We're a start-up selling machine-tending cells, and the first three customers want theirs running this spring. Each cell needs a two-axis gantry loader: it runs along an overhead beam, picks a part off a conveyor, carries it to the machine and lowers it in. We expect about 20 a year. Travel is 2,200 mm along the beam and 350 mm of lift, stop to stop, at 1.5 m/s and 0.8 m/s, with 50 kg on the flange including the gripper. Parts should land within 0.2 mm of the same spot each time.

The customer's machine stands under one end, so the last 900 mm of floor there has to stay free of legs and plates. Pick and drop points lie on a line 550 mm to one side of the beam's centreline, and the tool flange has to work from 1,400 to 1,650 mm above the floor. Nothing may rise above 3 m, even with the lift right up. Our gripper bolts on with eight M12 on a 216 mm square and two 10 mm dowels 216 mm apart, both 26 mm to one side of the middle. Supply is 400 V three-phase, 3 kW, from our own cabinet standing apart. If the power goes, the load must stay up. Expect two shifts a day in oil mist and some chips. The whole thing should weigh under 1,500 kg, because customers' forklifts stop there.

The builder is a steel-frame machine shop. They won't make patterns or dies for 20 a year, and they have only one mill that takes a whole frame, so time on it is scarce. I'd like to build one for about €18,000 without the cabinet.

The designer's answer:

## What the loader has to carry

I allow 78 kg for the vertical ram, so the drive lifts 128 kg with the payload.

- Holding: 128 × 9.81 = 1,256 N. Lifting at 3 m/s²: 128 × 12.81 = 1,640 N.
- The whole travelling group comes to about 300 kg.
- Runaway along the beam: ½ × 300 × 1.5² = 338 J, about 400 J with the motor's rotor.
- Lift drive broken at the top: 1,256 N × 0.35 m = 440 J.

The last two are rare. The stops must hold, but parts may need changing afterwards.

The stops don't protect anyone who is under the ram when it drops, changing the gripper or the lift motor. For such work an M16 screw in the head plate loses the sleeve under its head and is turned fully in below a lug on the ram, and the drive lets the ram down onto it before the supply is locked off. The flange then stands 1,541 mm above the floor. The loaded ram's 1,256 N bear 47 mm from the plate: 59 N·m, or about 240 MPa in the thread's core, where an 8.8 screw yields at 640. At other times the screw is tightened on its 76 mm sleeve, which keeps its nose flush with the plate and out of the lug's way. If the drive is dead, a forklift takes the ram's weight before the brake is opened, and brings it to that height.

## Keeping legs away from the machine

| Layout | Result |
|---|---|
| Column at each end | A leg and its plate stand in the 900 mm that must be free |
| One column, long cantilever | 300 kg at the far end bends a 300 × 200 × 6 tube about 2.3 mm |
| Two columns, beam overhanging the second | About 0.3 mm with the same tube; floor free |

I take the third. The columns stand 1,690 mm apart and the beam is 3,212 mm long over its end caps. From the second floor plate to the beam's end, 1,097 mm of floor stays clear.

The load hangs 550 mm to the side, so the beam twists. The closed tube has a torsion constant of about 8 × 10⁷ mm⁴. An HEB 200 has about 6 × 10⁵ and weighs more per metre, so it loses. The columns use the same tube, with the 300 side across the beam.

The braces stand on the ram's side, the way the load tips the frame. At 60° they leave about 720 mm of height between the lowest flange's inner edge and the brace, which limits gripper and part there.

## Driving both axes alike

| Drive | Why or why not |
|---|---|
| Ball screw | A 40 × 40 screw turns at 2,250 rpm for 1.5 m/s, but over 2.5 m it whirls below 1,600 rpm, however it is held |
| Toothed belt | Would do along the beam; on the lift, a broken belt drops the load |
| Rack and pinion | Any length, and the same parts on both axes |

The cost aim settles it: one motor, gearbox size, pinion and mounting plate serve both axes. The pinion is module 2 with 30 teeth, radius 30 mm. The motor gives 4.8 N·m rated and 14.4 peak.

| Axis | Ratio | Rated / peak force | Needed | Motor at full speed |
|---|---|---|---|---|
| Beam | 5:1 | 760 / 2,280 N | 2,280 N gives 300 kg up to 7.6 m/s², before rotor inertia | 2,387 rpm |
| Lift | 10:1 | 1,520 / 4,560 N | 1,256 N hold, 1,640 N lift | 2,546 rpm |

Holding takes 4.0 N·m at the lift motor, so a 1 kW motor of 3.2 N·m would overheat. The 12 N·m brake holds 12 × 10 / 0.03 = 4,000 N, 3.2 times the load, so no counterbalance is needed.

At peak force the lift pinion loads its gearbox with 4,560 / cos 20° = 4.85 kN, 67 mm from the mounting face: 325 N·m on the output bearings. The gearbox's rating for that still has to be confirmed. Each gearbox plate has slots, and a push screw in a block beside it moves it, so the fitter sets the mesh to 0.08 mm.

At full force the drives would overdraw the 3 kW supply: the beam's alone peaks at 2,280 N × 1.5 m/s = 3.4 kW. The controller therefore moves one axis at a time, and speeds up at no more than 2 m/s² on the beam and 3 m/s² on the lift. Full torque is kept for braking, which feeds resistors. The motor's rotor counts as about 55 kg on the beam and, at twice the ratio, 220 kg on the lift. The lift then draws the most: (1,640 + 220 × 3) × 0.8 = 1.84 kW, 2.4 kW with 30 % allowed for losses, and 2.7 kW with the 24 V supply.

## A ram that stays under 3 m

Blocks, pinion and motor stay on the arm's head plate; rails and rack ride on a 150 × 150 × 6 ram. Fully up, its ribbed cap reaches 2,720 mm. A motor and gearbox in line on the ram's top would add 360 mm and break the limit, so the lift motor lies along the beam.

The arm is a 180 × 180 × 6 tube. It resists twist, and its hollow takes the flat row of eight leads from the energy chain through a 130 mm window.

All guides are size 25. The loaded ram, lifting, puts 1,640 × 680 / 260 = 4.3 kN on the front beam rail, nearly all on one block. Catalogue dynamic ratings are above 20 kN. The arm's and lift drive's own weight comes on top; guide life has to be worked out at the cells' cycle rate.

## One clamping for the rail seats

The beam's rails are 260 mm apart on a 290 × 2,980 × 25 bed. Its edges lie over the tube's rounded corners, where a fillet weld has no flat to sit on. It is therefore welded inside 20 windows and across its ends. After stress relief, rail seats, shoulders and threads are cut in one set-up, which spares the big mill.

| Pieces | Material | Process |
|---|---|---|
| Beam, columns, braces, ties, arm, ram | S235 tube | Sawn or mitred, drilled, welded |
| Floor plates, feet, caps, gussets, stops | S235 | Laser-cut, drilled where needed; the column caps' joint faces milled after welding |
| Rail bed, rail pad | S235 | Laser-cut, welded on, seats milled |
| Carriage plate, head plate | S235 | Plasma-cut, milled |
| Trays, hood, brackets | S235 | Laser-cut, folded where needed |
| Pinions | 16MnCr5 | Turned, hobbed, case-hardened, bore ground |
| Switch dogs, locking lug | S235 | Sawn flat bar |
| Locking screw's sleeve | S235 tube | Sawn |
| Buffers | TPU, 95 Shore A | Milled from plate |

Nothing here needs a pattern or die.

## Stopping in three stages

Each axis has three normally closed switches. The first slows it to creep, 220 mm before the pad on the beam and 60 mm on the lift. The second is the overtravel switch, at 20 and 10 mm. A broken lead acts as a dog does, so it slows or stops the axis.

Behind them stand 25 mm TPU pads. If 400 J crushes one by 11 mm, the force peaks at 2 × 400 / 0.011 = 73 kN. That puts 33 kN on each front M12 of the stop, below its 49 kN proof load. A falling ram gives 80 kN in the same way. That blow also lifts the rear beam rail with up to 80 × 420 / 260 = 129 kN, far beyond its M6 screws at about 12 kN each. Before release, a softer top buffer with more stroke must bring it within what they hold, and the pads' crush curve must be measured.

## Leads, oil and bought parts

Motors, gearboxes, rails, blocks, racks, chains, switches and lubricator are bought. The beam's chain bends at 97 mm, 7.8 times the thickest cable. Each of its leads ends in its own connector behind the beam, so it can be changed whole. Two shifts in mist call for sealed blocks and closed chains. An electric lubricator feeds all eight blocks and a felt pinion on each rack.

## Order of assembly and service

1. Lay the floor plates, level the columns on jacks, dowel and screw on the beam, then set the anchors.
2. Fit beam rails, rack, blocks, stops and carriage plate.
3. Join ram and arm on a bench and hoist them on as one.
4. Fit drives, set the mesh, then add switches, tray, chains and leads.

The felt pinions come out with the drives in place.

## Check against the brief

| Target | Verdict |
|---|---|
| 2,200 and 350 mm, stop to stop | Met; 2,160 and 330 between overtravel switches |
| 1.5 and 0.8 m/s | Met; the slow-down switches leave 1,760 and 230 mm for it, and with ramps of 3 m/s² the lift holds full speed for only about 20 mm of that |
| 50 kg | Lifting force met by calculation; the gearbox's bearings are to be confirmed, and the guides checked with the gripper's real centre of mass |
| Within 0.2 mm | To be tested; mesh and gearbox play add up to 0.12 mm, and 2,200 mm of beam grows 0.026 mm per kelvin, so 3 K uses up the rest unless the controller corrects for it |
| 900 mm free floor | Met, 1,097 |
| Pick line at 550 mm | Met |
| Flange at 1,400 to 1,650 mm | Met, 1,361 to 1,691 between overtravel switches; below 1,411 and above 1,641 only at creep speed |
| Under 3 m | Met, 2,720 |
| Gripper pattern | Met |
| 400 V, 3 kW | 400 V met; 3 kW met by calculation, with 2.7 kW at most, as long as the drives speed up gently and one axis at a time; the settings have to be tested, and cost cycle time |
| Load held without power | Met by calculation, 4,000 N of brake against 1,256 N |
| Two shifts, mist and chips | To be tested; there are no bellows, and if chips get in, rails and racks need covers |
| Under 1,500 kg | Met; estimated at 1,150, and adding up the pieces gives nearer 1,300 |
| 20 a year, no patterns or dies | Met |
| €18,000 | Not costed; bought parts and shop hours have to be priced; shared drives, stock tube and few milling set-ups serve it |
| Three running this spring | Not shown; delivery times and free days on the mill have to be asked for |

Weak spots that stay open:

- Holding uses 83 % of the lift motor's rated force. Its RMS torque over the real cycle is still to be worked out.
- I estimate that the frame's tubes yield locally from about 16 kN. A full-speed crash therefore leaves repairs, though by the sum above the stops stay on. Sparing the tubes takes at least 400 J / 16 kN = 25 mm of buffer stroke; the buyer has yet to say whether that is wanted.
- After a power cut at full speed the carriage needs up to about 240 mm to stop. If that happens at the slow-down switch, it still touches the pad, with 2,000 N × 0.02 m = 40 J, or about 73 × √(40 / 400) = 23 kN: the tubes yield. So may the ram on its way down touch its pad, which I estimate needs up to 70 mm and has 60. The first switches must trip that much sooner: 20 mm on the beam, 10 mm on the way down.

design.py (build123d, millimetres) builds the pieces and their assembly, and ends with product, the parts list, where each made piece names the folder of its shop programs. Its other words: bodies: what moves as one, the first standing still; joins: how the copies of a body hold; joints: a tree, each at 0 in the pose drawn; stops: copies that meet at the end of a range; loops: pins that close a linkage; couples: gears, screws, belts and cables; cables: drawn only; order: each copy with the way it comes from, and how far; show: about six seconds of the product at work; stands: false if it is held, hung or bolted down; mounted: what a wall, door or bench holds; carries: the load of its use; yearly: how many are made in a year; spec: the ratings, loads, sizes and flows of such a product; drives: what moves each axis; tools: tool points with their payload. Part 1 of 3:

FILE: design.py
"""Two-axis overhung gantry loader: 2200 mm along the beam (X), 350 mm of lift (Z), 50 kg."""
import math
from collections import defaultdict, namedtuple

from build123d import *


# ---------------------------------------------------------------- sizes
# Floor plates and feet
plate_t, faced_t, plate_corner = 25, 24, 10
floor_w, floor_l, floor_y = 600, 1300, -295
anchor_d, anchor_edge = 24, 50
level_gap = 35
foot_w, foot_edge = 430, 40
column_foot_l, column_foot_y = 460, 35
brace_foot_l, brace_foot_y = 380, -665
foot_z = plate_t + level_gap
foot_top = foot_z + plate_t

# Columns
tube_w, tube_h, tube_r = 300, 200, 20
tube_wall = 6
column_x, column_spacing, column_l = 125, 1690, 1476
brace_w, brace_r, brace_angle, brace_rise = 200, 16, 60, 1010
brace_wall = 5
brace_run = brace_rise / math.tan(math.radians(brace_angle))
brace_cut = brace_w / math.sin(math.radians(brace_angle))
brace_l = (brace_run - brace_cut / 2) / math.cos(math.radians(brace_angle))
tie_l = brace_run - brace_cut - brace_w / 2 / math.tan(math.radians(brace_angle))
vent_d = 16
cap_w, cap_l, cap_t, cap_edge = 250, 430, 22, 27
cap_bore, drain_d = 160, 110
cap_z = foot_top + column_l

# Beam and rail bed
end_cap_t = 6
beam_l = 3200
beam_z = cap_z + 2 * cap_t + tube_h / 2
beam_top = beam_z + tube_h / 2
bed_l, bed_w, bed_x, seat_depth = 2980, 290, 220, 3
seat_t = plate_t - seat_depth
seat_z = beam_top + seat_t
weld_window_l, weld_window_w, weld_window_pitch, weld_window_ys = 220, 40, 270, (-94, 85)  # the bed is welded to the tube's flat inside these
weld_window_x, weld_window_count = 265, 10  # between the two stops
bed_window_xs = [weld_window_x + k * weld_window_pitch for k in range(weld_window_count)]
spare_xs, spare_y, rack_clamp_xs, rack_clamp_y = (628, 648, 680, 700), -26, (1050, 1170, 1970), 12

# Size 25 profile rail guides
rail_w, rail_h, rail_pitch, rail_seat, rail_hole_d = 23, 22, 60, 9, 7
block_w, block_l, block_body_l, block_body_w, block_flange, block_lift, guide_h = 70, 88, 58, 47, 14, 5.5, 36
block_holes_along, block_holes_across, nipple_l, nipple_z, guide_play = 45, 57, 12, 30, 0.04
shoulder_h = 5  # reference edge for the blocks of the master rail
x_rail_x, x_rail_l, x_rail_y = 300, 2860, 130
z_rail_l, z_rail_y = 810, 95

# Module 2 racks and pinions
module, pressure_angle, backlash = 2, 20, 0.08
tooth_pitch = math.pi * module
rack_h, rack_back, rack_hole_y, rack_seat, rack_hole_teeth = 24, 22, 14, 7, 20
x_rack_x, x_rack_teeth = 490, 420  # cut from a 3 m length
z_rack_start, z_rack_teeth = 180, 100
rack_pin_d, rack_pin_l = 8, 40
pinion_teeth, pinion_face, pinion_l, pinion_hub_d = 30, 22, 62, 50
pinion_r = module * pinion_teeth / 2
shaft_d, shaft_fit, key_w, key_h, key_l, key_sunk, keyway_to = 32, 0.02, 10, 8, 45, 5, 19.3  # DIN 6885
end_washer_d, end_washer_t, recess_d, end_screw_d, end_screw_head = 41, 9, 42, 12, 27
lead_in, hub_fillet = 0.5, 1
felt_teeth, felt_face, felt_x, felt_axle_d, felt_collar, felt_flats = 18, 18, 78, 12, 13, 16
felt_r = module * felt_teeth / 2
felt_y, felt_access_d = pinion_r - felt_r, 13

# Drives: 130 frame servo motor, size 115 planetary gearbox, slotted plate
frame_w, pilot_d, motor_pcd, gearbox_pcd = 130, 110, 145, 130
motor_flange_t, motor_l, encoder_d, encoder_l = 12, 178, 85, 37
motor_shaft_d, motor_shaft_l, motor_key_w, motor_key_l, motor_key_sunk = 22, 57, 6, 40, 3.5  # DIN 6885
motor_sockets, socket_d, socket_h = ((-17, 124), (17, 158)), 23, 12  # M23 x 1
plug_h, plug_reach = 22, 42
gearbox_d, gearbox_flange_d, gearbox_flange_t, gearbox_l, gearbox_input_l = 115, 145, 18, 145, 50
gearbox_pilot_l, gearbox_shaft_l = 12, 69
mount_l, mount_w, mount_t, mount_slot_x, mount_slot_y, mount_slot_l, mount_slot_w = 180, 150, 20, 77, 42, 14, 9
pinion_way_d = 76
pinion_z = mount_t - gearbox_shaft_l - end_washer_t
adjuster_l, adjuster_w, adjuster_y, adjuster_holes_l, push_screw_l = 56, 20, -92, 36, 40
x_ratio, z_ratio, motor_rated, motor_peak, brake_torque, efficiency = 5, 10, 4.8, 14.4, 12, 0.95

# Carriage; its plate is measured from the X pinion
x_drive_x = 2860
carriage_near, carriage_front, carriage_rear = -450, -172, 238
carriage_far, carriage_step, carriage_narrow = 120, -25, 185
x_block_rows = (-400, 60)
carriage_z = seat_z + guide_h
carriage_top = carriage_z + faced_t
x_back, x_forward = 2085, 115

# Arm and head; the head plate is measured from the Z pinion
arm_w, arm_r, arm_x, arm_rear, arm_l = 180, 18, 2675, 195, 890
arm_wall = 6
arm_base_w, arm_base_front, arm_base_t = 300, -165, 19
arm_base_notch = 170
arm_z = carriage_top + arm_base_t + arm_w / 2
arm_top, arm_side, arm_tip = arm_z + arm_w / 2, arm_x + arm_w / 2, arm_rear - arm_l
arm_rib_t, arm_rib_foot, arm_rib_h, arm_rib_tip, arm_rib_ys = 15, 55, 160, 15, (140, -100)
gusset_t, gusset_tip, head_gusset_l, upper_gusset_h, lower_gusset_h = 10, 8, 155, 180, 88
ram_y, z_drive_z = -550, 2185
head_w, head_above, head_below = 300, 90, 370
head_notch_w, head_notch_l = 106, 70
anvil_w, anvil_h = 108, 9  # the top buffer lands on the middle of the upper edge, between its screws
z_block_rows = (-310, 40)
z_down, z_up = 190, 160
# For work under the ram, a screw in the head plate is turned in below a lug on the ram; a sleeve under its head parks it with its nose flush.
lock_sleeve_d, lock_sleeve_bore = 25, 18
lock_screw_d, lock_screw_l, lock_screw_x, lock_screw_y = 16, 100, -65, -120
lock_lug_l, lock_lug_w, lock_lug_t, lock_lug_z = 40, 20, 12, 5  # stays below the rail seats and leaves room for a fillet on either face
oil_way_d, oil_way_x, oil_way_y, head_oil_way = 20, 58, -50, (-55, 105)
arm_window_l, arm_window_h = 130, 34
way_d, x_lead_way, z_lead_way, tool_lead_z = 50, (95, -28), (-20, -365), -42
hand_hole_d, hand_hole_y, cover_w, cover_t, cover_holes_w = 110, -255, 140, 2, 116  # in the arm's underside

# Stops. At creep speed X strikes with 12 kN. Should switches and brake all fail, it brings 400 J (300 kg and the rotor at full speed): the pad gives 11 to 15 mm, at 73 kN or less.
# The stop then stays on (33 kN on each front M12 of a proof load of 49 kN, the shear on the dowels), but its gusset and the frame's tubes yield locally.
# Z strikes hardest when the loaded ram falls its whole stroke onto the top buffer.
x_blow, z_blow = 73000, 80000
stop_base_l, stop_base_w, stop_base_t, stop_toe = 88, 110, 20, 8
stop_w, stop_h, stop_t, stop_corner, stop_gusset_l, stop_gusset_h, stop_y = 100, 95, 15, 15, 60, 75, -45
stop_holes_x, stop_holes_l, stop_holes_w, stop_dowels_w, stop_dowel_d, stop_dowel_l = -48, 32, 78, 44, 12, 30
nut_plate_w, nut_plate_t = 120, 15  # inside the ram, behind its stop
buffer_t, buffer_h, buffer_z, buffer_screw_z, buffer_holes_l, buffer_floor = 25, 84, 70, 96, 56, 5
top_buffer_l, top_buffer_w, top_buffer_corner, top_buffer_holes_l = 150, 24, 3, 130
near_stop_x = x_drive_x + carriage_near - x_back - buffer_t
far_stop_x = x_drive_x + carriage_far + x_forward + buffer_t
ram_stop_z = z_drive_z - head_below + head_notch_l - z_up - buffer_t

# Ram
ram_w, ram_r, ram_l = 150, 14, 930
ram_wall = 6
pad_w = 220
pad_notch_w, pad_notch_l, pad_gap = 120, 70, 15
pad_window_l, pad_window_w, pad_window_xs, pad_window_y = 250, 78, (220, 490), -13
ram_face = arm_side + faced_t + guide_h + seat_t
ram_x = ram_face + ram_w / 2
ram_top = z_drive_z + head_above + z_down + buffer_t
ram_foot = ram_top - ram_l
pad_z = ram_top - pad_gap - z_rail_l
ram_cap_t, ram_cap_overhang = 20, 81
ram_rib_t, ram_rib_h, ram_rib_flat = 12, 50, 135
flange_w, flange_t, flange_holes_w, flange_gusset, flange_gusset_y = 260, 19, 216, 48, 52
ram_way_z, tool_socket_y, tool_socket_z = 1920, 25, 1680  # a hand reaches the sockets' backs through the flange's bore

# Tray and energy chains
tray_l, tray_w, tray_h, tray_t, tray_lip, tray_count = 900, 162, 72, 2, 12, 3
tray_x, tray_y, tray_z = 340, 335, 1775
tray_hole_x, tray_hole_y, tray_slot_x, tray_slot_l, tray_slot_w = 20, 67, 70, 52, 104
bracket_l, bracket_w, bracket_root, bracket_tip, bracket_t, bracket_relief = 264, 80, 62, 25, 5, 14
strap_w, strap_h, strap_t, strap_hole_x, strap_z = 40, 60, 6, 11, 37
link_pitch, link_w, link_h, link_inner_w, link_lid, link_pin_d, link_play = 60, 116, 36, 100, 2, 12, 0.2
x_link_turn, z_link_turn = 36, 45  # bend radii of 97 and 78: 7.8 times the motor cables and the air hose, which are rated for 7.5
x_chain_r, z_chain_r = (link_pitch / 2 / math.sin(math.radians(turn / 2)) for turn in (x_link_turn, z_link_turn))
end_link_l, tongue_l, tongue_hole, tongue_holes_w, anchor_tongue_t, tow_tongue_t = 45, 85, 66, 70, 4, 8
x_loop_x, x_chain_runs, x_links_at_rest = 2925, (25, 2), 7
z_loop_z, z_chain_runs, z_chain_y = 2222, (2, 2), -282
lead_ds, lane_pitch, clamp_t = (12.5, 8, 8, 7, 10, 8, 12.5, 6), 12, 14  # the leads lie side by side
lanes = [(k - (len(lead_ds) - 1) / 2) * lane_pitch for k in range(len(lead_ds))]
chain_low = tray_z + tray_t + link_h / 2
chain_high = chain_low + 2 * x_chain_r
tow_w, tow_t, tow_r, tow_flange, tow_hole_z, tow_holes_w, tow_past = 44, 8, 12, 64, 48, 22, 50
x_tow_x = x_loop_x - x_chain_runs[1] * link_pitch - tongue_hole
x_tow_reach = tray_y - arm_rear - end_cap_t
z_tow_z = z_loop_z - z_chain_runs[1] * link_pitch - tongue_hole
z_tow_x = arm_side + link_h + 2 * z_chain_r
z_tow_reach = z_chain_y - ram_y - ram_w / 2

# Lubricator on the end column, and its distributors
shelf_t, back_w, back_h, back_z, shelf_l, shelf_top = 5, 220, 515, 745, 210, 860
back_screws = ((65, 1240), (95, 835), (95, 765))
shelf_gusset_l, shelf_gusset_h, shelf_gusset_y = 110, 80, 78
hood_w, hood_h, hood_l, hood_t = 200, 358, 208, 1.5
hood_notch_l, hood_notch_h, window_l, window_h, window_z = 140, 70, 140, 75, 240
post_w, post_h, post_inset, post_holes_z = 30, 105, 27, (20, 88)
pump_l, pump_w, pump_tank_h, pump_h, pump_x, pump_holes_l, pump_holes_w = 140, 160, 175, 310, 112, 100, 110
pump_ports_x, pump_ports_z, pump_outlet_y = 24, 230, -50  # socket and oil outlet look down behind the tank
manifold_l, manifold_w, manifold_h, manifold_x, manifold_holes_l, outlet_pitch = 190, 40, 22, -30, 172, 24
z_manifold_l, z_manifold_w, z_manifold_h, z_manifold_y, z_manifold_holes_l = 56, 16, 50, -42, 36
oil_feed_l = 22
clip_t, clip_reach, column_clip_x, column_clip_zs, beam_clip_xs, beam_clip_z = 1, 12, 50, (1020, 1380), (340, 560), 1650  # oil main
line_d, line_clip_w, line_clip_reach, oil_clip_offset, lead_clip_x = 4, 12, 14, 55, 98  # clips for the oil lines and switch leads on the carriage

# Switches and sockets
switch_d, switch_l, switch_gap, switch_drop = 12, 55, 2, 11  # M12 x 1
switch_plate_t, switch_edge, switch_plate_holes_l, switch_screw_z = 3, 17, 60, 7  # the Z plate ends 10 short of the arm, clear of its weld
switch_bar_flange, switch_bar_hole, switch_bar_holes_l = 40, 18, 180
x_switch_at, x_switch_pitch, x_overtravel = -140, 200, 20
z_switch_at, z_switch_pitch, z_overtravel = -189, 50, 10
dog_l, long_dog_l, dog_w, dog_t, dog_edge = 80, 240, 20, 10, 15
box_l, box_w, box_h, box_y, box_holes_l, port_pitch, port_h = 136, 56, 22, -165, 120, 30, 34
inlet_plate_l, inlet_plate_w, inlet_plate_t, inlet_plate_foot = 235, 110, 6, 70
inlet_x, inlet_z, inlet_reach, inlet_pitch = 900, 1685, 140, 46  # on the back of the beam
inlet_d, inlet_flats, inlet_l, inlet_thread_l, inlet_nose_l = 25, 30, 45, 14, 14  # M23 connector with an M25 x 1.5 bulkhead thread
fitting_d, air_fitting_d, fitting_pitch, fitting_l, push_in_l = 16, 20, 1.5, 10, 18  # M16 x 1.5 and M20 x 1.5
earth_x, lug_t, lug_l, lug_barrel, lock_washer_t = 1040, 1, 22, 6, 0.7

# ---------------------------------------------------------------- holes
PITCH = {4: 0.7, 5: 0.8, 6: 1, 8: 1.25, 10: 1.5, 12: 1.75, 16: 2, 20: 2.5}
CLEARANCE = {4: 4.5, 5: 5.5, 6: 6.6, 8: 9, 12: 13.5, 16: 17.5}  # ISO 273
COUNTERBORE = {5: 10, 6: 11, 8: 15, 12: 20, 16: 26}  # DIN 974
CAP_HEAD = {4: (7, 3), 5: (8.5, 4), 6: (10, 5), 8: (13, 6), 12: (18, 10), 16: (24, 14)}  # ISO 4762: head, key
dowel_d, dowel_l, dowel_sunk, washer_t, drill_point = 10, 35, 16, 1.6, 118
fixture_recess_d, fixture_recess = 13.5, 5  # takes the head of a screw that holds a plate for facing
UP, DOWN, FAR, NEAR, REAR, FRONT = (0, 0, 1), (0, 0, -1), (1, 0, 0), (-1, 0, 0), (0, 1, 0), (0, -1, 0)
ON, UNDER = (Align.CENTER, Align.CENTER, Align.MIN), (Align.CENTER, Align.CENTER, Align.MAX)
FROM_X, FROM_Y = (Align.MIN, Align.CENTER), (Align.CENTER, Align.MIN)

# A set of like holes: their mouths, the way the face looks, and what is cut there.
Holes = namedtuple("Holes", "spots face d depth thread pitch thread_depth seat reamed blind", defaults=(0, 0, 0, None, False, False))


def plain(d, depth, spots, face=UP):
    return Holes(spots, face, d, depth)


def clear(size, depth, spots, face=UP):
    return Holes(spots, face, CLEARANCE[size], depth)


def sunk(size, depth, spots, seat=None):
    return Holes(spots, UP, CLEARANCE[size], depth, seat=(COUNTERBORE[size], seat or size + 1))


def tapped(size, depth, spots, face=UP, blind=False, pitch=None):
    pitch = pitch or PITCH[size]
    return Holes(spots, face, round(size - pitch, 1), depth + 3 * pitch * blind, size, pitch, depth, blind=blind)


def reamed(depth, spots, face=UP, d=dowel_d):
    return Holes(spots, face, d, depth, reamed=True)


def pin_seats(d, spots):
    """Blind H7 seats for dowel pins."""
    return Holes(spots, UP, d, dowel_sunk + 1, reamed=True, blind=True)


def dowel_seats(t, spots):
    """10 H7 seats whose floor keeps a dowel from dropping through, with a hole to punch it out."""
    return {"knock-outs": plain(6, t, spots), "dowels": pin_seats(dowel_d, spots)}


def outermost(holes):
    """The four corner places of a pattern."""
    xs, ys, _ = zip(*holes.spots)
    return [spot for spot in holes.spots if spot[0] in (min(xs), max(xs)) and spot[1] in (min(ys), max(ys))]


def recesses(holes, land=0):
    """Shallow counterbores in a plate's underside, at the corner holes of a pattern."""
    return Holes([(x, y, -land) for x, y, _ in outermost(holes)], DOWN, fixture_recess_d, fixture_recess + land, blind=True)


def pair(span, middle=0):
    return middle - span / 2, middle + span / 2


def grid(xs, ys, zs):
    """Every point with these coordinates; a single number stands for itself."""
    xs, ys, zs = ([v] if isinstance(v, (int, float)) else v for v in (xs, ys, zs))
    return [(x, y, z) for x in xs for y in ys for z in zs]


def bolt_square(pcd, z):
    return grid(pair(pcd / math.sqrt(2)), pair(pcd / math.sqrt(2)), z)


def rail_stations(length, start=0):
    count = length // rail_pitch + 1
    return [start + (length - (count - 1) * rail_pitch) / 2 + k * rail_pitch for k in range(count)]


def rack_stations(teeth, start=0):
    return [start + (k + 0.5) * rack_hole_teeth * tooth_pitch for k in range(teeth // rack_hole_teeth)]


def pin_stations(screws):
    """A rack is pinned between its first two screws and between its last two."""
    return [sum(screws[:2]) / 2, sum(screws[-2:]) / 2]


def rack_holes(teeth):
    screws = rack_stations(teeth)
    return {"screws": sunk(6, rack_h, grid(screws, rack_hole_y, rack_h), rack_seat)._replace(d=rail_hole_d),
            "pins": reamed(rack_h, grid(pin_stations(screws), rack_hole_y, rack_h), d=rack_pin_d)}


def dog_holes(length):
    return {"screws": sunk(5, dog_t, grid(pair(length - 2 * dog_edge), 0, dog_t))}


def foot_holes(length):
    across = pair(foot_w - 2 * foot_edge)
    return {"screws": sunk(16, plate_t, grid(across, pair(length - 2 * foot_edge), plate_t)), "jacks": tapped(20, plate_t, grid(across, 0, plate_t))}


def carrier_holes(rows, rail_y):
    """What carriage plate and head plate have in common: four guide blocks, a drive and a felt pinion."""
    blocks = [p for x in rows for y in pair(2 * rail_y) for p in grid(pair(block_holes_along, x), pair(block_holes_across, y), faced_t)]
    return {"blocks": sunk(8, faced_t, blocks),
            "gearbox plate": tapped(8, faced_t, grid(pair(2 * mount_slot_x), pair(2 * mount_slot_y), faced_t)),
            "adjuster": tapped(6, 14, grid(pair(adjuster_holes_l), adjuster_y, faced_t), blind=True),
            "felt axle": sunk(6, faced_t, grid(felt_x, felt_y, faced_t))}


def track_holes(rails, rail_y, racks, dogs, start=0):
    """Holes for rails, rack and dogs in a bed that begins at start."""
    def within(stations):
        return [x - start for x in stations]
    return {"rails": tapped(6, 15, [(x, y, seat_t) for y in pair(2 * rail_y) for x in within(rails)], blind=True),
            "rack": tapped(6, 15, grid(within(racks), pinion_r + rack_hole_y, seat_t), blind=True),
            "rack pins": pin_seats(rack_pin_d, grid(within(pin_stations(racks)), pinion_r + rack_hole_y, seat_t)),
            "dogs": tapped(5, 10, [(x, edge, seat_t - switch_drop) for at, edge, span in dogs for x in within(pair(span - 2 * dog_edge, at))], REAR, blind=True)}


def stop_seats(*stops):
    """Holes in the bed for its stops, each given as (x of its upright, the way it looks)."""
    screws, dowels = ([(x + way * u, stop_y + v, seat_t) for x, way in stops for u, v, _ in holes.spots] for holes in stop_base_holes.values())
    return {"stop": tapped(12, seat_t, screws), "stop dowels": pin_seats(stop_dowel_d, dowels)}


def clip_seat(middle, way, face):
    """Where a line clip is screwed to a face, for lines that run that way over this spot."""
    return Plane(middle, x_dir=Vector(way).cross(Vector(face)), z_dir=face).location * Pos(-line_clip_reach, 0, 0)


def oil_clip_seats(hole, *ways):
    """Clips round a hole, which hold the oil lines flat on the guide blocks' side of a plate, clear of rack and rails."""
    return [clip_seat(Vector(hole) + Vector(way) * oil_clip_offset, way, DOWN) for way in ways]


def clip_holes(seats, face):
    return tapped(5, 10, [tuple(seat.position) for seat in seats], face, blind=True)


def tow_holes(reach):
    return {"flange": clear(6, tow_t, grid(tow_t, pair(tow_holes_w), tow_hole_z), FAR), "chain": clear(6, tow_t, grid(pair(tongue_holes_w, reach), 0, tow_t))}


# Three switches stand in a row along each axis. The leading one meets a dog first and has the drive brake to creep speed:
# X needs 170 of its 200 mm for that, Z 33 of its 50. The middle one is the overtravel switch; from creep, X stops in 13 mm and Z in 8.
# All are normally closed, so a broken lead or a lost supply stops the axis too. The dogs keep both switches open as far as the crushed buffer.
x_dogs = [(x_drive_x + x_switch_at + way * (travel - x_overtravel + long_dog_l / 2), bed_w / 2, long_dog_l) for way, travel in ((-1, x_back), (1, x_forward))]
z_dogs = [(z_drive_z + z_switch_at + way * (travel - z_overtravel + dog_l / 2) - pad_z, pad_w / 2, dog_l) for way, travel in ((-1, z_up), (1, z_down))]

column_foot_holes, brace_foot_holes = foot_holes(column_foot_l), foot_holes(brace_foot_l)
floor_plate_holes = {
    "anchors": plain(anchor_d, plate_t, grid(pair(floor_w - 2 * anchor_edge), (*pair(floor_l - 2 * anchor_edge), 0), plate_t)),
    "feet": tapped(16, plate_t, [(x, y + middle - floor_y, z) for holes, middle in ((column_foot_holes, column_foot_y), (brace_foot_holes, brace_foot_y)) for x, y, z in holes["screws"].spots])}
inlet_spots = grid([inlet_reach + (k - 1.5) * inlet_pitch for k in range(4)], pair(inlet_pitch), 0)  # one for each lead of the X chain
power_leads, signal_leads, air_lead, oil_lead = (0, 6), (1, 2, 3, 5), 4, 7
inlet_plate_holes = {"power": plain(inlet_d + 0.5, inlet_plate_t, [inlet_spots[k] for k in power_leads], DOWN),
                     "signals": plain(inlet_d + 0.5, inlet_plate_t, [inlet_spots[k] for k in signal_leads], DOWN),
                     "air": tapped(air_fitting_d, inlet_plate_t, [inlet_spots[air_lead]], DOWN, pitch=fitting_pitch),
                     "oil": tapped(fitting_d, inlet_plate_t, [inlet_spots[oil_lead]], DOWN, pitch=fitting_pitch),
                     "screws": clear(6, inlet_plate_t, grid(inlet_plate_t, pair(inlet_plate_w - 24), (32, 58)), FAR)}
middle_column_holes = {
    "lubricator": tapped(6, tube_wall, [(-tube_h / 2, side * y, z - foot_top) for y, z in back_screws for side in (-1, 1)], NEAR),
    "pipe clip": tapped(6, tube_wall, grid(-tube_h / 2, 0, 1315), NEAR),
    "vent": plain(vent_d, tube_wall, grid(-tube_h / 2, -70, 130), NEAR)}
end_column_holes = {**middle_column_holes, "oil clips": tapped(5, tube_wall, grid(column_clip_x, tube_w / 2, [z - foot_top for z in column_clip_zs]), REAR)}
brace_holes = {"vent": plain(vent_d, brace_wall, grid(0, -brace_w / 2, 20), FRONT)}
tie_holes = {"vent": plain(vent_d, brace_wall, grid(-68, brace_w / 2, 85), REAR)}
cap_screws = grid(pair(cap_w - 2 * cap_edge), pair(cap_l - 2 * cap_edge), cap_t)
cap_dowels = pair(100), cap_l / 2 - cap_edge
column_cap_holes = {"screws": tapped(16, cap_t, cap_screws), **dowel_seats(cap_t, grid(*cap_dowels, cap_t))}
saddle_holes = {"screws": sunk(16, cap_t, cap_screws, 13), "dowels": reamed(cap_t, grid(*cap_dowels, 0), DOWN)}
tray_joints = [tray_x + k * tray_l for k in range(tray_count + 1)]
tray_bracket_holes = {
    "beam": clear(6, bracket_t, grid(bracket_t, -26, (30, 62)), FAR),
    "tray": tapped(5, bracket_t, grid(pair(2 * tray_hole_y, tray_y - tube_w / 2), 0, pair(2 * tray_hole_x, bracket_w / 2)), REAR)}
x_track = rail_stations(x_rail_l, x_rail_x), x_rail_y, rack_stations(x_rack_teeth, x_rack_x), x_dogs
stop_screws, stop_dowels = (pair(stop_holes_l, stop_holes_x), pair(stop_holes_w)), (stop_holes_x, pair(stop_dowels_w))
stop_base_holes = {"screws": clear(12, stop_base_t, grid(*stop_screws, stop_base_t)), "dowels": reamed(stop_base_t, grid(*stop_dowels, 0), DOWN, stop_dowel_d)}
nut_plate_holes = {"screws": tapped(12, nut_plate_t, grid(*stop_screws, nut_plate_t)), "dowels": reamed(nut_plate_t, grid(*stop_dowels, nut_plate_t), d=stop_dowel_d)}
rail_bed_holes = {**track_holes(*x_track, bed_x), **stop_seats((near_stop_x - bed_x, 1), (far_stop_x - bed_x, -1)),
                  "spare dog seats": tapped(6, 15, grid([x - bed_x for x in spare_xs], spare_y, seat_t), blind=True),
                  "rack clamps": tapped(6, 15, grid([x - bed_x for x in rack_clamp_xs], rack_clamp_y, seat_t), blind=True)}
beam_holes = {
    "tap run-outs": plain(vent_d, tube_wall, [(bed_x + x - end_cap_t, y, tube_h / 2) for x, y, _ in rail_bed_holes["stop"].spots]),
    "inlet plate": tapped(6, tube_wall, [(inlet_x + along - end_cap_t, tube_w / 2, inlet_z + up - beam_z) for _, up, along in inlet_plate_holes["screws"].spots], REAR),
    "earth": tapped(6, tube_wall, grid(earth_x - end_cap_t, tube_w / 2, inlet_z - beam_z), REAR),
    "oil clips": tapped(5, tube_wall, grid([x - end_cap_t for x in beam_clip_xs], tube_w / 2, beam_clip_z - beam_z), REAR),
    "brackets": tapped(6, tube_wall, [(x - bracket_w / 2 + along - end_cap_t, tube_w / 2, tray_z + down - beam_z) for x in tray_joints for _, down, along in tray_bracket_holes["beam"].spots], REAR)}
rail_pad_holes = track_holes(rail_stations(z_rail_l), z_rail_y, rack_stations(z_rack_teeth, z_rack_start), z_dogs)
# Milled lanes (from, to); they leave a shoulder behind the rack and one for the master rail.
rack_shoulder = pinion_r + rack_back
bed_lanes = [(-bed_w / 2, rack_shoulder), (x_rail_y - rail_w / 2, bed_w / 2)]
pad_lanes = [(-pad_w / 2, rail_w / 2 + 2 - z_rail_y), (-pinion_way_d / 2, rack_shoulder), (z_rail_y - rail_w / 2, pad_w / 2)]
x_rail_holes, z_rail_holes = (sunk(6, rail_h, grid(rail_stations(length), 0, rail_h), rail_seat)._replace(d=rail_hole_d) for length in (x_rail_l, z_rail_l))
block_holes = tapped(8, block_flange, grid(pair(block_holes_along), pair(block_holes_across), guide_h))
stop_upright_holes = {"buffer": tapped(6, stop_t, grid(pair(buffer_holes_l), buffer_screw_z - stop_base_t, stop_t))}
# The buffers' screws lie outside the strips that carriage plate and head plate strike.
buffer_holes = {"screws": sunk(6, buffer_t, grid(pair(buffer_holes_l), buffer_screw_z - buffer_z, buffer_t), buffer_t - buffer_floor)}
top_buffer_holes = {"screws": sunk(6, buffer_t, grid(pair(top_buffer_holes_l), 0, buffer_t), buffer_t - buffer_floor)}
tray_holes = {
    "floor": clear(5, tray_t, grid((tray_hole_x, tray_l - tray_hole_x), pair(2 * tray_hole_y), tray_t)),
    "chain": clear(6, tray_t, grid(x_loop_x - x_chain_runs[0] * link_pitch - tongue_hole - tray_joints[1], pair(tongue_holes_w), tray_t)),
    "walls": clear(5, tray_w, grid((strap_hole_x, tray_l - strap_hole_x), tray_w / 2, strap_z), REAR)}
tray_strap_holes = {"screws": tapped(5, strap_t, grid(pair(2 * strap_hole_x), 0, strap_t))}
back_plate_holes = {"screws": clear(6, shelf_t, [(side * y, z - back_z, shelf_t) for y, z in back_screws for side in (-1, 1)])}
shelf_holes = {"pump": clear(6, shelf_t, grid(pair(pump_holes_l, pump_x), pair(pump_holes_w), 0), DOWN), "inlet": plain(inlet_d + 0.5, shelf_t, grid(pump_ports_x, 0, 0), DOWN)}
pump_holes = tapped(6, 10, grid(pair(pump_holes_l), pair(pump_holes_w), 0), DOWN)
hood_post_holes = {"hood": tapped(5, shelf_t, grid(0, post_holes_z, shelf_t))}
hood_side_holes = clear(5, hood_t, grid(post_inset, post_holes_z, hood_t))
arm_screws = [(-123, y) for y in (-138, -40, 20, 80, 174)] + [(123, y) for y in (-138, 108, 174)]
arm_dowels = [(-123, 110), (-123, -70)]
arm_base_holes = {"screws": sunk(12, arm_base_t, [(x, y, arm_base_t) for x, y in arm_screws], 12),
                  "dowels": reamed(arm_base_t, [(x, y, 0) for x, y in arm_dowels], DOWN),
                  "oil lines": plain(oil_way_d, arm_base_t, grid(oil_way_x, oil_way_y, arm_base_t))}
carriage_oil_way = oil_way_x + arm_x - x_drive_x, oil_way_y
x_oil_clips, z_oil_clips = oil_clip_seats(carriage_oil_way, NEAR, REAR, FAR), oil_clip_seats(head_oil_way, NEAR, FRONT)
lead_clips = [clip_seat((lead_clip_x, y, faced_t), FRONT, UP) for y in (x_rail_y, -x_rail_y)]
bar_clips = [clip_seat((x, carriage_narrow + switch_bar_hole + line_clip_reach, -shoulder_h - switch_plate_t), FAR, DOWN) for x in pair(switch_bar_holes_l, x_switch_at)]
carriage_plate_holes = {
    **carrier_holes(x_block_rows, x_rail_y),
    "arm": tapped(12, faced_t + shoulder_h, [(x + arm_x - x_drive_x, y, faced_t) for x, y in arm_screws]),
    "switch bar": tapped(5, 12, grid(pair(switch_bar_holes_l, x_switch_at), carriage_narrow + switch_bar_hole, -shoulder_h), DOWN, blind=True),
    "lifting eye": tapped(12, faced_t, grid(carriage_near + 28, 0, faced_t)),
    **dowel_seats(faced_t, [(x + arm_x - x_drive_x, y, faced_t) for x, y in arm_dowels]),
    "oil clips": clip_holes(x_oil_clips, DOWN),
    "lead clips": clip_holes(lead_clips, UP),
    "oil lines": plain(oil_way_d, faced_t, grid(*carriage_oil_way, faced_t))}
carriage_plate_holes["recesses"] = recesses(carriage_plate_holes["arm"], shoulder_h)
head_plate_holes = {**carrier_holes(z_block_rows, z_rail_y),
                    "switch plate": tapped(5, 12, grid(pair(switch_plate_holes_l, z_switch_at), head_w / 2, switch_screw_z), REAR, blind=True),
                    "oil clips": clip_holes(z_oil_clips, DOWN),
                    "locking screw": tapped(lock_screw_d, faced_t, grid(lock_screw_x, lock_screw_y, faced_t)),
                    "oil lines": plain(oil_way_d, faced_t, grid(*head_oil_way, faced_t))}
arm_cover_holes = clear(5, cover_t, grid(pair(cover_holes_w), pair(cover_holes_w), cover_t))
arm_holes = {
    "hand hole": plain(hand_hole_d, arm_wall, grid(0, hand_hole_y, -arm_w / 2), DOWN),
    "cover": tapped(5, arm_wall, grid(pair(cover_holes_w), pair(cover_holes_w, hand_hole_y), -arm_w / 2), DOWN),
    "side clips": tapped(5, arm_wall, [(-arm_w / 2, y, z) for y, z in ((105, 25), (80, 42), (0, 50), (0, 12), (20, -15), (-150, 15), (-180, 0), (-235, 28), (-235, -32), (-195, -58), (-305, -48))], NEAR),
    "top clips": tapped(5, arm_wall, [(x, y, arm_w / 2) for x, y in ((0, 100), (15, -165), (-25, -250), (40, -220), (-55, -635), (50, -585))]),
    "distributor": tapped(5, arm_wall, grid(manifold_x, pair(manifold_holes_l, oil_way_y), arm_w / 2)),
    "oil feed": plain(oil_way_d, arm_wall, grid((manifold_x, oil_way_x), oil_way_y, arm_w / 2)),
    "oil lines": plain(oil_way_d, arm_wall, grid(oil_way_x, oil_way_y, -arm_w / 2), DOWN),
    "Z motor leads": plain(way_d, arm_wall, grid(*z_lead_way, arm_w / 2)),
    "side leads": plain(way_d, arm_wall, [(arm_w / 2, *x_lead_way), (arm_w / 2, z_chain_y, tool_lead_z)], FAR),
    "sensor trunk": plain(oil_way_d, arm_wall, grid(arm_w / 2, box_y, 0), FAR),
    "sensor box": tapped(5, arm_wall, grid(arm_w / 2, box_y, pair(box_holes_l)), FAR),
    "chain": tapped(6, arm_wall, grid(arm_w / 2, pair(tongue_holes_w, z_chain_y), z_loop_z - z_chain_runs[0] * link_pitch - tongue_hole - arm_z), FAR)}
arm_rear_cap_holes = {"tow bracket": tapped(6, end_cap_t, grid(pair(tow_holes_w, x_tow_x - arm_x), chain_high + link_h / 2 + tow_hole_z - arm_z, end_cap_t))}
arm_tip_cap_holes = {"vents": plain(6, end_cap_t, [(x, y, end_cap_t) for x, y in ((-20, 15), (72, -15), (-65, 2), (-65, -72))])}
gearbox_plate_holes = {"gearbox": sunk(8, mount_t, bolt_square(gearbox_pcd, 0))._replace(face=DOWN),
                       "felt screw access": plain(felt_access_d, mount_t, grid(felt_x, felt_y, mount_t)),
                       "distributor": tapped(5, 12, grid(mount_l / 2, pair(z_manifold_holes_l, z_manifold_y), mount_t / 2), FAR, blind=True)}
gearbox_holes = {"output": tapped(8, 16, bolt_square(gearbox_pcd, 0), DOWN), "motor": tapped(8, 18, bolt_square(motor_pcd, gearbox_l))}
motor_holes = clear(8, motor_flange_t, bolt_square(motor_pcd, motor_flange_t))
felt_axle_hole = tapped(6, 16, grid(0, 0, 0), DOWN)
shaft_end_hole = tapped(end_screw_d, 28, grid(0, 0, -gearbox_shaft_l), DOWN)
adjuster_holes = {"screws": clear(6, mount_t, grid(pair(adjuster_holes_l), 0, mount_t)), "push screw": tapped(8, adjuster_w, grid(0, -adjuster_w / 2, mount_t / 2), FRONT)}
ram_holes = {
    "stop": clear(12, ram_wall, [(-ram_w / 2, y, ram_stop_z + x - ram_foot) for x, y, _ in stop_base_holes["screws"].spots], NEAR),
    "stop dowels": reamed(ram_wall, [(-ram_w / 2, y, ram_stop_z + x - ram_foot) for x, y, _ in stop_base_holes["dowels"].spots], NEAR, stop_dowel_d),
    "leads": plain(way_d, ram_wall, grid(0, ram_w / 2, ram_way_z - ram_foot), REAR),
    "tow bracket": tapped(6, ram_wall, grid(z_tow_x + tow_t - tow_hole_z - ram_x, ram_w / 2, pair(tow_holes_w, z_tow_z - ram_foot)), REAR),
    "tool air": tapped(air_fitting_d, ram_wall, grid(ram_w / 2, -tool_socket_y, tool_socket_z - ram_foot), FAR, pitch=fitting_pitch),
    "tool socket": tapped(fitting_d, ram_wall, grid(ram_w / 2, tool_socket_y, tool_socket_z - ram_foot), FAR, pitch=fitting_pitch)}
top_buffer_x = -ram_w / 2 - ram_cap_overhang + top_buffer_w / 2
ram_cap_holes = {"buffer": tapped(6, ram_cap_t, grid(top_buffer_x, pair(top_buffer_holes_l), ram_cap_t))}
tool_flange_holes = {"tool": tapped(12, flange_t, [p for p in grid((*pair(flange_holes_w), 0), (*pair(flange_holes_w), 0), 0) if any(p)], DOWN),
                     "dowels": reamed(flange_t, grid(pair(flange_holes_w), 26, 0), DOWN)}  # both on one side of the middle, so a tool fits one way only
switch_plate_y, switch_bar_y = switch_screw_z + guide_h + switch_drop, guide_h + switch_drop - shoulder_h
switch_plate_holes = {"screws": clear(5, switch_plate_t, grid(pair(switch_plate_holes_l), 0, switch_plate_t)),
                      "switches": plain(switch_d + 0.5, switch_plate_t, grid((-z_switch_pitch, 0, z_switch_pitch), switch_plate_y, switch_plate_t))}
switch_bar_holes = {"screws": clear(5, switch_plate_t, grid(pair(switch_bar_holes_l), switch_plate_t, switch_bar_hole), REAR),
                    "switches": plain(switch_d + 0.5, switch_plate_t, grid((-x_switch_pitch, 0, x_switch_pitch), switch_bar_y, switch_plate_t))}
manifold_holes = clear(5, manifold_h, grid(0, pair(manifold_holes_l), manifold_h))
z_manifold_holes = sunk(5, z_manifold_h, grid(0, pair(z_manifold_holes_l), z_manifold_h), 9)
box_holes = clear(5, box_h, grid(pair(box_holes_l), 0, box_h))
box_ports = grid((-port_pitch, 0, port_pitch), pair(port_pitch), box_h)
anchor_link_holes = clear(6, anchor_tongue_t, grid(-tongue_hole, pair(tongue_holes_w), anchor_tongue_t - link_h / 2))
tow_link_holes = tapped(6, tow_tongue_t, grid(tongue_hole, pair(tongue_holes_w), -link_h / 2), DOWN)


# ---------------------------------------------------------------- shared features
def mouths(holes, sink=0):
    return [Plane(spot, z_dir=holes.face).offset(-sink).location for spot in holes.spots]


def drill(*sets):
    """Cuts sets of holes into the part that is being built."""
    for holes in sets:
        with Locations(*mouths(holes)):
            Cylinder(holes.d / 2, holes.depth, align=UNDER, mode=Mode.SUBTRACT)
            if holes.thread:
                Cylinder(holes.thread / 2, holes.thread_depth, align=UNDER, mode=Mode.SUBTRACT)
            if holes.seat:
                Cylinder(holes.seat[0] / 2, holes.seat[1], align=UNDER, mode=Mode.SUBTRACT)
            if holes.reamed:
                Cone(holes.d / 2, holes.d / 2 + lead_in, lead_in, align=UNDER, mode=Mode.SUBTRACT)
        if holes.blind:
            with Locations(*mouths(holes, holes.depth)):
                Cone(0, holes.d / 2, holes.d / 2 / math.tan(math.radians(drill_point / 2)), align=UNDER, mode=Mode.SUBTRACT)


def rounds(steps, mode=Mode.ADD):
    """Adds or cuts cylinders on the z axis, each given as (diameter, from, to)."""
    for d, start, end in steps:
        with Locations((0, 0, start)):
            Cylinder(d / 2, end - start, align=ON, mode=mode)


def tube_section(w, h, r, wall):
    with BuildSketch() as section:
        RectangleRounded(w, h, r)
        RectangleRounded(w - 2 * wall, h - 2 * wall, r - wall, mode=Mode.SUBTRACT)
    return section.sketch


def hexagon(across_flats):
    with BuildSketch() as section:
        RegularPolygon(across_flats / 2, 6, major_radius=False)
    return section.sketch


def bent_section(middle_line, t, inside_r=None):
    """Sheet of thickness t along a line of corners; the inside radius is t unless given."""
    with BuildSketch() as section:
        with BuildLine():
            FilletPolyline(*middle_line, radius=(inside_r or t) + t / 2)
        trace(line_width=t)
    return section.sketch


def gear_section(teeth, thinning):
    """Involute teeth, with the first on the x axis."""
    pitch_r, angle = module * teeth / 2, math.radians(pressure_angle)
    base_r, root_r, tip_r = pitch_r * math.cos(angle), pitch_r - 1.25 * module, pitch_r + module
    form_r = max(base_r, pitch_r - 0.85 * module)

    def point(tooth, side, r, wider=0):
        roll = math.acos(base_r / max(r, form_r))
        half = (tooth_pitch / 2 - thinning) / (2 * pitch_r) + math.tan(angle) - angle - math.tan(roll) + roll + wider / r
        turn = 2 * math.pi * tooth / teeth + side * half
        return r * math.cos(turn), r * math.sin(turn)

    with BuildSketch() as section:
        with BuildLine():
            for k in range(teeth):
                for side in (-1, 1):
                    ThreePointArc(point(k, side, root_r, 0.4 * module), point(k, side, root_r + 0.15 * module, 0.1 * module), point(k, side, form_r))
                    ThreePointArc(point(k, side, form_r), point(k, side, pitch_r), point(k, side, tip_r))
                ThreePointArc(point(k, -1, tip_r), point(k, 0, tip_r), point(k, 1, tip_r))
                Line(point(k, 1, root_r, 0.4 * module), point(k + 1, -1, root_r, 0.4 * module))
        make_face()
    return section.sketch


def cornered_plate(w, length, t, holes, bore=0, corner=plate_corner):
    with BuildPart() as plate:
        with BuildSketch() as outline:
            Rectangle(w, length)
            chamfer(outline.vertices(), corner)
            if bore:
                Circle(bore / 2, mode=Mode.SUBTRACT)
        extrude(amount=t)
        drill(*holes.values())
    return plate.part


def gusset(foot, height, t, tip=gusset_tip, toe=gusset_tip):
    """A rib with its square corner on the origin, lying evenly about z = 0."""
    with BuildPart() as rib:
        with BuildSketch():
            Polygon((0, 0), (foot, 0), (foot, toe), (tip, height), (0, height), align=None)
        extrude(amount=t / 2, both=True)
    return rib.part


# ---------------------------------------------------------------- columns
def make_floor_plate():
    return cornered_plate(floor_w, floor_l, plate_t, floor_plate_holes)


def make_column_foot():
    return cornered_plate(foot_w, column_foot_l, plate_t, column_foot_holes, cap_bore)


def make_brace_foot():
    return cornered_plate(foot_w, brace_foot_l, plate_t, brace_foot_holes, drain_d)


def column(holes):
    with BuildPart() as tube:
        extrude(tube_section(tube_h, tube_w, tube_r, tube_wall), amount=column_l)
        drill(*holes.values())
    return tube.part


def make_end_column():
    return column(end_column_holes)


def make_middle_column():
    return column(middle_column_holes)


def make_brace():
    with BuildPart() as brace:
        extrude(Plane.XY.offset(-brace_w) * tube_section(brace_w, brace_w, brace_r, brace_wall), amount=brace_l + 2 * brace_w)
        split(bisect_by=Plane.XY.rotated((90 - brace_angle, 0, 0)), keep=Keep.TOP)
        split(bisect_by=Plane(Pos(0, 0, brace_l) * Rot(-brace_angle, 0, 0)), keep=Keep.BOTTOM)
        drill(*brace_holes.values())
    return brace.part


def make_tie():
    with BuildPart() as tie:
        extrude(tube_section(brace_w, brace_w, brace_r, brace_wall), amount=tie_l + brace_w)
        split(bisect_by=Plane(Pos(0, 0, tie_l) * Rot(brace_angle - 90, 0, 0)), keep=Keep.BOTTOM)
        drill(*tie_holes.values())
    return tie.part


def make_column_cap():
    return cornered_plate(cap_w, cap_l, cap_t, column_cap_holes, cap_bore)


def make_inlet_plate():
    with BuildPart() as plate:
        half = inlet_plate_t / 2
        section = bent_section([(half, inlet_plate_foot), (half, half), (inlet_plate_l, half)], inlet_plate_t)
        extrude(Plane.XZ * section, amount=inlet_plate_w / 2, both=True)
        drill(*inlet_plate_holes.values())
    return plate.part


# ---------------------------------------------------------------- beam
def make_saddle():
    return cornered_plate(cap_w, cap_l, cap_t, saddle_holes, cap_bore)


def make_beam():
    with BuildPart() as beam:
        extrude(Plane.YZ * tube_section(tube_w, tube_h, tube_r, tube_wall), amount=beam_l)
        drill(*beam_holes.values())
    return beam.part


def make_beam_end_cap():
    with BuildPart() as cap:
        with BuildSketch():
            RectangleRounded(tube_w, tube_h, tube_r)
            with Locations((-55, 30)):
                Circle(vent_d / 2, mode=Mode.SUBTRACT)
        extrude(amount=end_cap_t)
    return cap.part


def track(length, w, lanes, holes, windows):
    """A plate with milled seats for two rails and a rack; its windows are (length, width, middles)."""
    with BuildPart() as bed:
        with BuildSketch():
            Rectangle(length, w, align=FROM_X)
            for along, across, middles in windows:
                with Locations(*middles):
                    RectangleRounded(along, across, plate_corner, mode=Mode.SUBTRACT)
        extrude(amount=plate_t)
        with BuildSketch(Plane.YZ):
            for start, end in lanes:
                with Locations((start, seat_t)):
                    Rectangle(end - start, seat_depth, align=Align.MIN)
        extrude(amount=length, mode=Mode.SUBTRACT)
        drill(*holes.values())
    return bed.part


def make_rail_bed():
    return track(bed_l, bed_w, bed_lanes, rail_bed_holes, [(weld_window_l, weld_window_w, grid(bed_window_xs, weld_window_ys, 0))])


def make_stop_base():
    with BuildPart() as base:
        with BuildSketch():
            with Locations((stop_toe - stop_base_l / 2, 0)):
                RectangleRounded(stop_base_l, stop_base_w, 4)
        extrude(amount=stop_base_t)
        drill(*stop_base_holes.values())
    return base.part


def make_stop_upright():
    with BuildPart() as upright:
        with BuildSketch() as outline:
            Rectangle(stop_w, stop_h, align=FROM_Y)
            chamfer(outline.vertices().group_by(Axis.Y)[-1], stop_corner)
        extrude(amount=stop_t)
        drill(*stop_upright_holes.values())
    return upright.part


def make_stop_gusset():
    return gusset(stop_gusset_l, stop_gusset_h, stop_t)


def make_buffer():
    return cornered_plate(stop_w, buffer_h, buffer_t, buffer_holes)


def make_dog(length=dog_l):
    with BuildPart() as dog:
        Box(length, dog_w, dog_t, align=ON)
        drill(*dog_holes(length).values())
    return dog.part


def make_long_dog():
    return make_dog(long_dog_l)


# ---------------------------------------------------------------- tray
def make_tray():
    side, low = (tray_w - tray_t) / 2, tray_t / 2
    line = [(-side - tray_lip, tray_h + tray_lip), (-side, tray_h), (-side, low), (side, low), (side, tray_h), (side + tray_lip, tray_h + tray_lip)]
    with BuildPart() as tray:
        extrude(Plane.YZ * bent_section(line, tray_t), amount=tray_l, dir=FAR)
        with BuildSketch():
            with Locations((tray_slot_x, 0)):
                RectangleRounded(tray_slot_l, tray_slot_w, plate_corner)
        extrude(amount=tray_t, mode=Mode.SUBTRACT)
        drill(*tray_holes.values())
    return tray.part


bracket_web = [(bracket_relief, -bracket_relief), (bracket_relief, -bracket_root), (bracket_l, -bracket_tip), (bracket_l, -bracket_relief)]


def make_tray_bracket():
    half = bracket_t / 2
    with BuildPart() as bracket:
        with BuildSketch():
            Polygon(*bracket_web, align=None)
        extrude(amount=bracket_t)
        top = bent_section([(-bracket_relief, half), (-half, half), (-half, bracket_w)], bracket_t)
        extrude(Plane.YZ.offset(bracket_relief) * top, amount=bracket_l - bracket_relief, dir=FAR)
        root = bent_section([(bracket_relief, half), (half, half), (half, bracket_w)], bracket_t)
        extrude(Plane.XZ.offset(bracket_relief) * root, amount=bracket_root - bracket_relief, dir=FRONT)
        drill(*tray_bracket_holes.values())
    return bracket.part


def make_tray_strap():
    with BuildPart() as strap:
        with BuildSketch():
            RectangleRounded(strap_w, strap_h, 3)
        extrude(amount=strap_t)
        drill(*tray_strap_holes.values())
    return strap.part


def tow_bracket(reach):
    half = tow_t / 2
    with BuildPart() as bracket:
        section = bent_section([(half, tow_flange), (half, half), (reach + tow_past, half)], tow_t, tow_r)
        extrude(Plane.XZ * section, amount=tow_w / 2, both=True)
        drill(*tow_holes(reach).values())
    return bracket.part


def make_x_tow_bracket():
    return tow_bracket(x_tow_reach)


def make_z_tow_bracket():
    return tow_bracket(z_tow_reach)


# ---------------------------------------------------------------- lubricator shelf
def make_back_plate():
    with BuildPart() as plate:
        with BuildSketch():
            RectangleRounded(back_w, back_h, plate_corner, align=FROM_Y)
        extrude(amount=shelf_t)
        drill(*back_plate_holes.values())
    return plate.part


def make_shelf():
    with BuildPart() as shelf:
        with BuildSketch() as outline:
            Rectangle(shelf_l, hood_w + 2 * shelf_t, align=FROM_X)
            fillet(outline.vertices().group_by(Axis.X)[-1], shelf_t)
        extrude(amount=shelf_t)
        drill(*shelf_holes.values())
    return shelf.part


def make_shelf_gusset():
    return gusset(shelf_gusset_l, shelf_gusset_h, shelf_t)


def make_hood_post():
    with BuildPart() as post:
        with BuildSketch() as outline:
            Rectangle(post_w, post_h, align=FROM_Y)
            fillet(outline.vertices().group_by(Axis.Y)[-1], shelf_t)
        extrude(amount=shelf_t)
        drill(*hood_post_holes.values())
    return post.part


def make_hood():
    half, w = hood_t / 2, hood_w - 2 * hood_t
    with BuildPart() as hood:
        extrude(Plane.YZ * bent_section([(0, half), (hood_h - half, half), (hood_h - half, hood_l)], hood_t), amount=w / 2, both=True)
        with BuildSketch():
            with Locations((0, window_z)):
                SlotOverall(window_l, window_h)
        extrude(amount=hood_t, mode=Mode.SUBTRACT)
    return hood.part


def make_hood_side():
    with BuildPart() as side:
        with BuildSketch() as outline:
            Rectangle(hood_l, hood_h, align=Align.MIN)
            fillet(outline.vertices().group_by(Axis.X)[0].sort_by(Axis.Y)[-1], 2 * hood_t)
            with Locations((hood_l, 0)):
                RectangleRounded(2 * hood_notch_l, 2 * hood_notch_h, shelf_t, mode=Mode.SUBTRACT)
        extrude(amount=hood_t)
        drill(hood_side_holes)
    return side.part


# ---------------------------------------------------------------- carriage and arm
def block_seat(rail_y):
    """Cuts the guide blocks' seat into the plate that is being built, up to the shoulder for the master rail's blocks."""
    edge = rail_y + block_w / 2
    with BuildSketch(Plane.YZ) as section:
        Polygon((-2 * edge, 0), (-2 * edge, -shoulder_h), (edge + lead_in, -shoulder_h), (edge, lead_in - shoulder_h), (edge, 0), align=None)
    extrude(section.sketch, amount=carriage_far - carriage_near, both=True, mode=Mode.SUBTRACT)


def make_carriage_plate():
    with BuildPart() as plate:
        with BuildSketch(Plane.XY.offset(-shoulder_h)) as outline:
            Polygon((carriage_near, carriage_front), (carriage_far, carriage_front), (carriage_far, carriage_narrow),
                    (carriage_step, carriage_narrow), (carriage_step, carriage_rear), (carriage_near, carriage_rear), align=None)
            fillet(outline.vertices(), 6)
            Circle(pinion_way_d / 2, mode=Mode.SUBTRACT)
        extrude(amount=shoulder_h + faced_t)
        block_seat(x_rail_y)
        drill(*carriage_plate_holes.values())
    return plate.part

def make_arm_base():
    with BuildPart() as base:
        with BuildSketch() as outline:
            with Locations((0, arm_base_front)):
                Rectangle(arm_base_w, arm_rear - arm_base_front, align=FROM_Y)
            chamfer(outline.vertices(), plate_corner)
            with Locations((arm_w / 2, 0)):
                RectangleRounded(arm_w, arm_base_notch, plate_corner, align=FROM_X, mode=Mode.SUBTRACT)
        extrude(amount=arm_base_t)
        drill(*arm_base_holes.values())
    return base.part


def make_arm():
    with BuildPart() as arm:
        extrude(Plane.XZ.offset(-arm_rear) * tube_section(arm_w, arm_w, arm_r, arm_wall), amount=arm_l)
        drill(*arm_holes.values())
    return arm.part


def make_arm_rear_cap():
    with BuildPart() as cap:
        with BuildSketch():
            RectangleRounded(arm_w, arm_w, arm_r)
            with Locations((0, chain_high - arm_z)):
                RectangleRounded(arm_window_l, arm_window_h, plate_corner, mode=Mode.SUBTRACT)
        extrude(amount=end_cap_t)
        drill(*arm_rear_cap_holes.values())
    return cap.part


def make_arm_tip_cap():
    with BuildPart() as cap:
        with BuildSketch():
            RectangleRounded(arm_w, arm_w, arm_r)
        extrude(amount=end_cap_t)
        drill(*arm_tip_cap_holes.values())
    return cap.part


def make_arm_rib():
    return gusset(arm_rib_foot, arm_rib_h, arm_rib_t, arm_rib_tip)


def make_arm_cover():
    with BuildPart() as cover:
        with BuildSketch():
            RectangleRounded(cover_w, cover_w, plate_corner)
        extrude(amount=cover_t)
        drill(arm_cover_holes)
    return cover.part


def make_head_plate():
    side = [(-head_below, -head_w / 2), (head_above - anvil_h, -head_w / 2), (head_above - anvil_h, -anvil_w / 2 - 3), (head_above, -anvil_w / 2)]
    with BuildPart() as head:
        with BuildSketch(Plane.XY.offset(-shoulder_h)) as outline:
            Polygon(*side, *[(x, -y) for x, y in reversed(side)], align=None)
            fillet(outline.vertices().group_by(Axis.X)[1].sort_by(Axis.Y)[1:3], 3)
            with Locations((-head_below, 0)):
                RectangleRounded(2 * head_notch_l, head_notch_w, 3, mode=Mode.SUBTRACT)
            Circle(pinion_way_d / 2, mode=Mode.SUBTRACT)
        extrude(amount=shoulder_h + faced_t)
        block_seat(z_rail_y)
        drill(*head_plate_holes.values())
    return head.part


def make_upper_gusset():
    return gusset(head_gusset_l, upper_gusset_h, gusset_t)


def make_lower_gusset():
    return gusset(head_gusset_l, lower_gusset_h, gusset_t)


def make_locking_sleeve():
    length = lock_screw_l - faced_t
    with BuildPart() as sleeve:
        rounds([(lock_sleeve_d, 0, length)])
        rounds([(lock_sleeve_bore, 0, length)], Mode.SUBTRACT)
    return sleeve.part


def make_switch_plate():
    with BuildPart() as plate:
        with BuildSketch():
            with Locations((0, -switch_screw_z)):
                RectangleRounded(2 * (z_switch_pitch + switch_edge), switch_screw_z + switch_plate_y + switch_edge, 4, align=FROM_Y)
        extrude(amount=switch_plate_t)
        drill(*switch_plate_holes.values())
    return plate.part


def make_switch_bar():
    half = switch_plate_t / 2
    with BuildPart() as bar:
        section = bent_section([(half, switch_bar_flange), (half, half), (switch_bar_y + switch_edge, half)], switch_plate_t)
        extrude(Plane.YZ * section, amount=x_switch_pitch + switch_edge, both=True)
        drill(*switch_bar_holes.values())
    return bar.part


# ---------------------------------------------------------------- drives
mount_slots = grid(pair(2 * mount_slot_x), pair(2 * mount_slot_y), mount_t)


def make_gearbox_plate():
    with BuildPart() as plate:
        with BuildSketch() as outline:
            Rectangle(mount_l, mount_w)
            chamfer(outline.vertices(), plate_corner / 2)
            Circle(pilot_d / 2, mode=Mode.SUBTRACT)  # gearbox pilot, 110 H7
        extrude(amount=mount_t)
        chamfer(plate.edges().filter_by(GeomType.CIRCLE).sort_by(Axis.Z)[-1], lead_in)
        with BuildSketch():
            with Locations(*[slot[:2] for slot in mount_slots]):
                SlotOverall(mount_slot_l, mount_slot_w, rotation=90)
        extrude(amount=mount_t, mode=Mode.SUBTRACT)
        drill(*gearbox_plate_holes.values())
    return plate.part


def make_adjuster():
    with BuildPart() as block:
        Box(adjuster_l, adjuster_w, mount_t, align=ON)
        drill(*adjuster_holes.values())
    return block.part


def make_pinion():
    with BuildPart() as pinion:
        extrude(gear_section(pinion_teeth, backlash), amount=pinion_face, dir=UP)
        rounds([(pinion_hub_d, pinion_face, pinion_l)])
        fillet(pinion.edges().filter_by(GeomType.CIRCLE).filter_by(lambda e: e.is_closed).sort_by(Axis.Z)[0], hub_fillet)
        rounds([(recess_d, 0, end_washer_t), (shaft_d, 0, pinion_l)], Mode.SUBTRACT)  # 32 H7
        chamfer(pinion.edges().group_by(Axis.Z)[-1], lead_in)
        Box(keyway_to, key_w, pinion_l, align=(Align.MIN, Align.CENTER, Align.MIN), mode=Mode.SUBTRACT)
    return pinion.part


def make_end_washer():
    bore = CLEARANCE[end_screw_d] / 2
    with BuildPart() as washer:
        with BuildSketch(Plane.XZ):
            Polygon((bore, 0), (end_washer_d / 2, 0), (end_washer_d / 2, end_washer_t - lead_in), (end_washer_d / 2 - lead_in, end_washer_t),
                    (end_screw_head / 2, end_washer_t), (bore, end_washer_t - end_screw_head / 2 + bore), align=None)
        revolve(axis=Axis.Z)
    return washer.part


# ---------------------------------------------------------------- ram
def make_ram():
    with BuildPart() as ram:
        extrude(tube_section(ram_w, ram_w, ram_r, ram_wall), amount=ram_l)
        drill(*ram_holes.values())
    return ram.part


def make_rail_pad():
    stop_notch, lightening = (2 * pad_notch_l, pad_notch_w, grid(0, 0, 0)), (pad_window_l, pad_window_w, grid(pad_window_xs, pad_window_y, 0))
    return track(z_rail_l, pad_w, pad_lanes, rail_pad_holes, [stop_notch, lightening])


def make_stop_nut_plate():
    with BuildPart() as plate:
        with BuildSketch():
            with Locations((stop_holes_x, 0)):
                RectangleRounded(nut_plate_w, nut_plate_w, plate_corner)
        extrude(amount=nut_plate_t)
        drill(*nut_plate_holes.values())
    return plate.part


def make_locking_lug():
    with BuildPart() as lug:
        Box(lock_lug_l, lock_lug_w, lock_lug_t, align=ON)
    return lug.part


def make_ram_cap():
    with BuildPart() as cap:
        with BuildSketch():
            with Locations((-ram_cap_overhang / 2, 0)):
                RectangleRounded(ram_w + ram_cap_overhang, ram_w, 6)
        extrude(amount=ram_cap_t)
        drill(*ram_cap_holes.values())
    return cap.part


def make_ram_rib():
    length = ram_w + ram_cap_overhang - plate_corner
    with BuildPart() as rib:
        with BuildSketch():
            Polygon((0, 0), (length, 0), (length, gusset_tip), (ram_rib_flat, ram_rib_h), (2 * plate_corner, ram_rib_h), (0, ram_rib_h - 2 * plate_corner), align=None)
        extrude(amount=ram_rib_t / 2, both=True)
    return rib.part


def make_top_buffer():
    return cornered_plate(top_buffer_l, top_buffer_w, buffer_t, top_buffer_holes, corner=top_buffer_corner)


def make_tool_flange():
    return cornered_plate(flange_w, flange_w, flange_t, tool_flange_holes, drain_d)


def make_flange_gusset():
    return gusset(flange_gusset, flange_gusset, gusset_t)


# ---------------------------------------------------------------- bought guides and racks
def rail_section(play=0):
    half = rail_w / 2 + play
    side = [(half, 0), (half, 6), (half - 3.5, 9.5), (half - 3.5, 13 - play), (half, 16.5 - play), (half, rail_h - 2.5), (half - 2.5, rail_h + play)]
    with BuildSketch() as section:
        Polygon(*side, *[(-y, z) for y, z in reversed(side)], align=None)
    return section.sketch


def make_rail(length, holes):
    with BuildPart() as rail:
        extrude(Plane.YZ * rail_section(), amount=length, dir=FAR)
        drill(holes)
    return rail.part
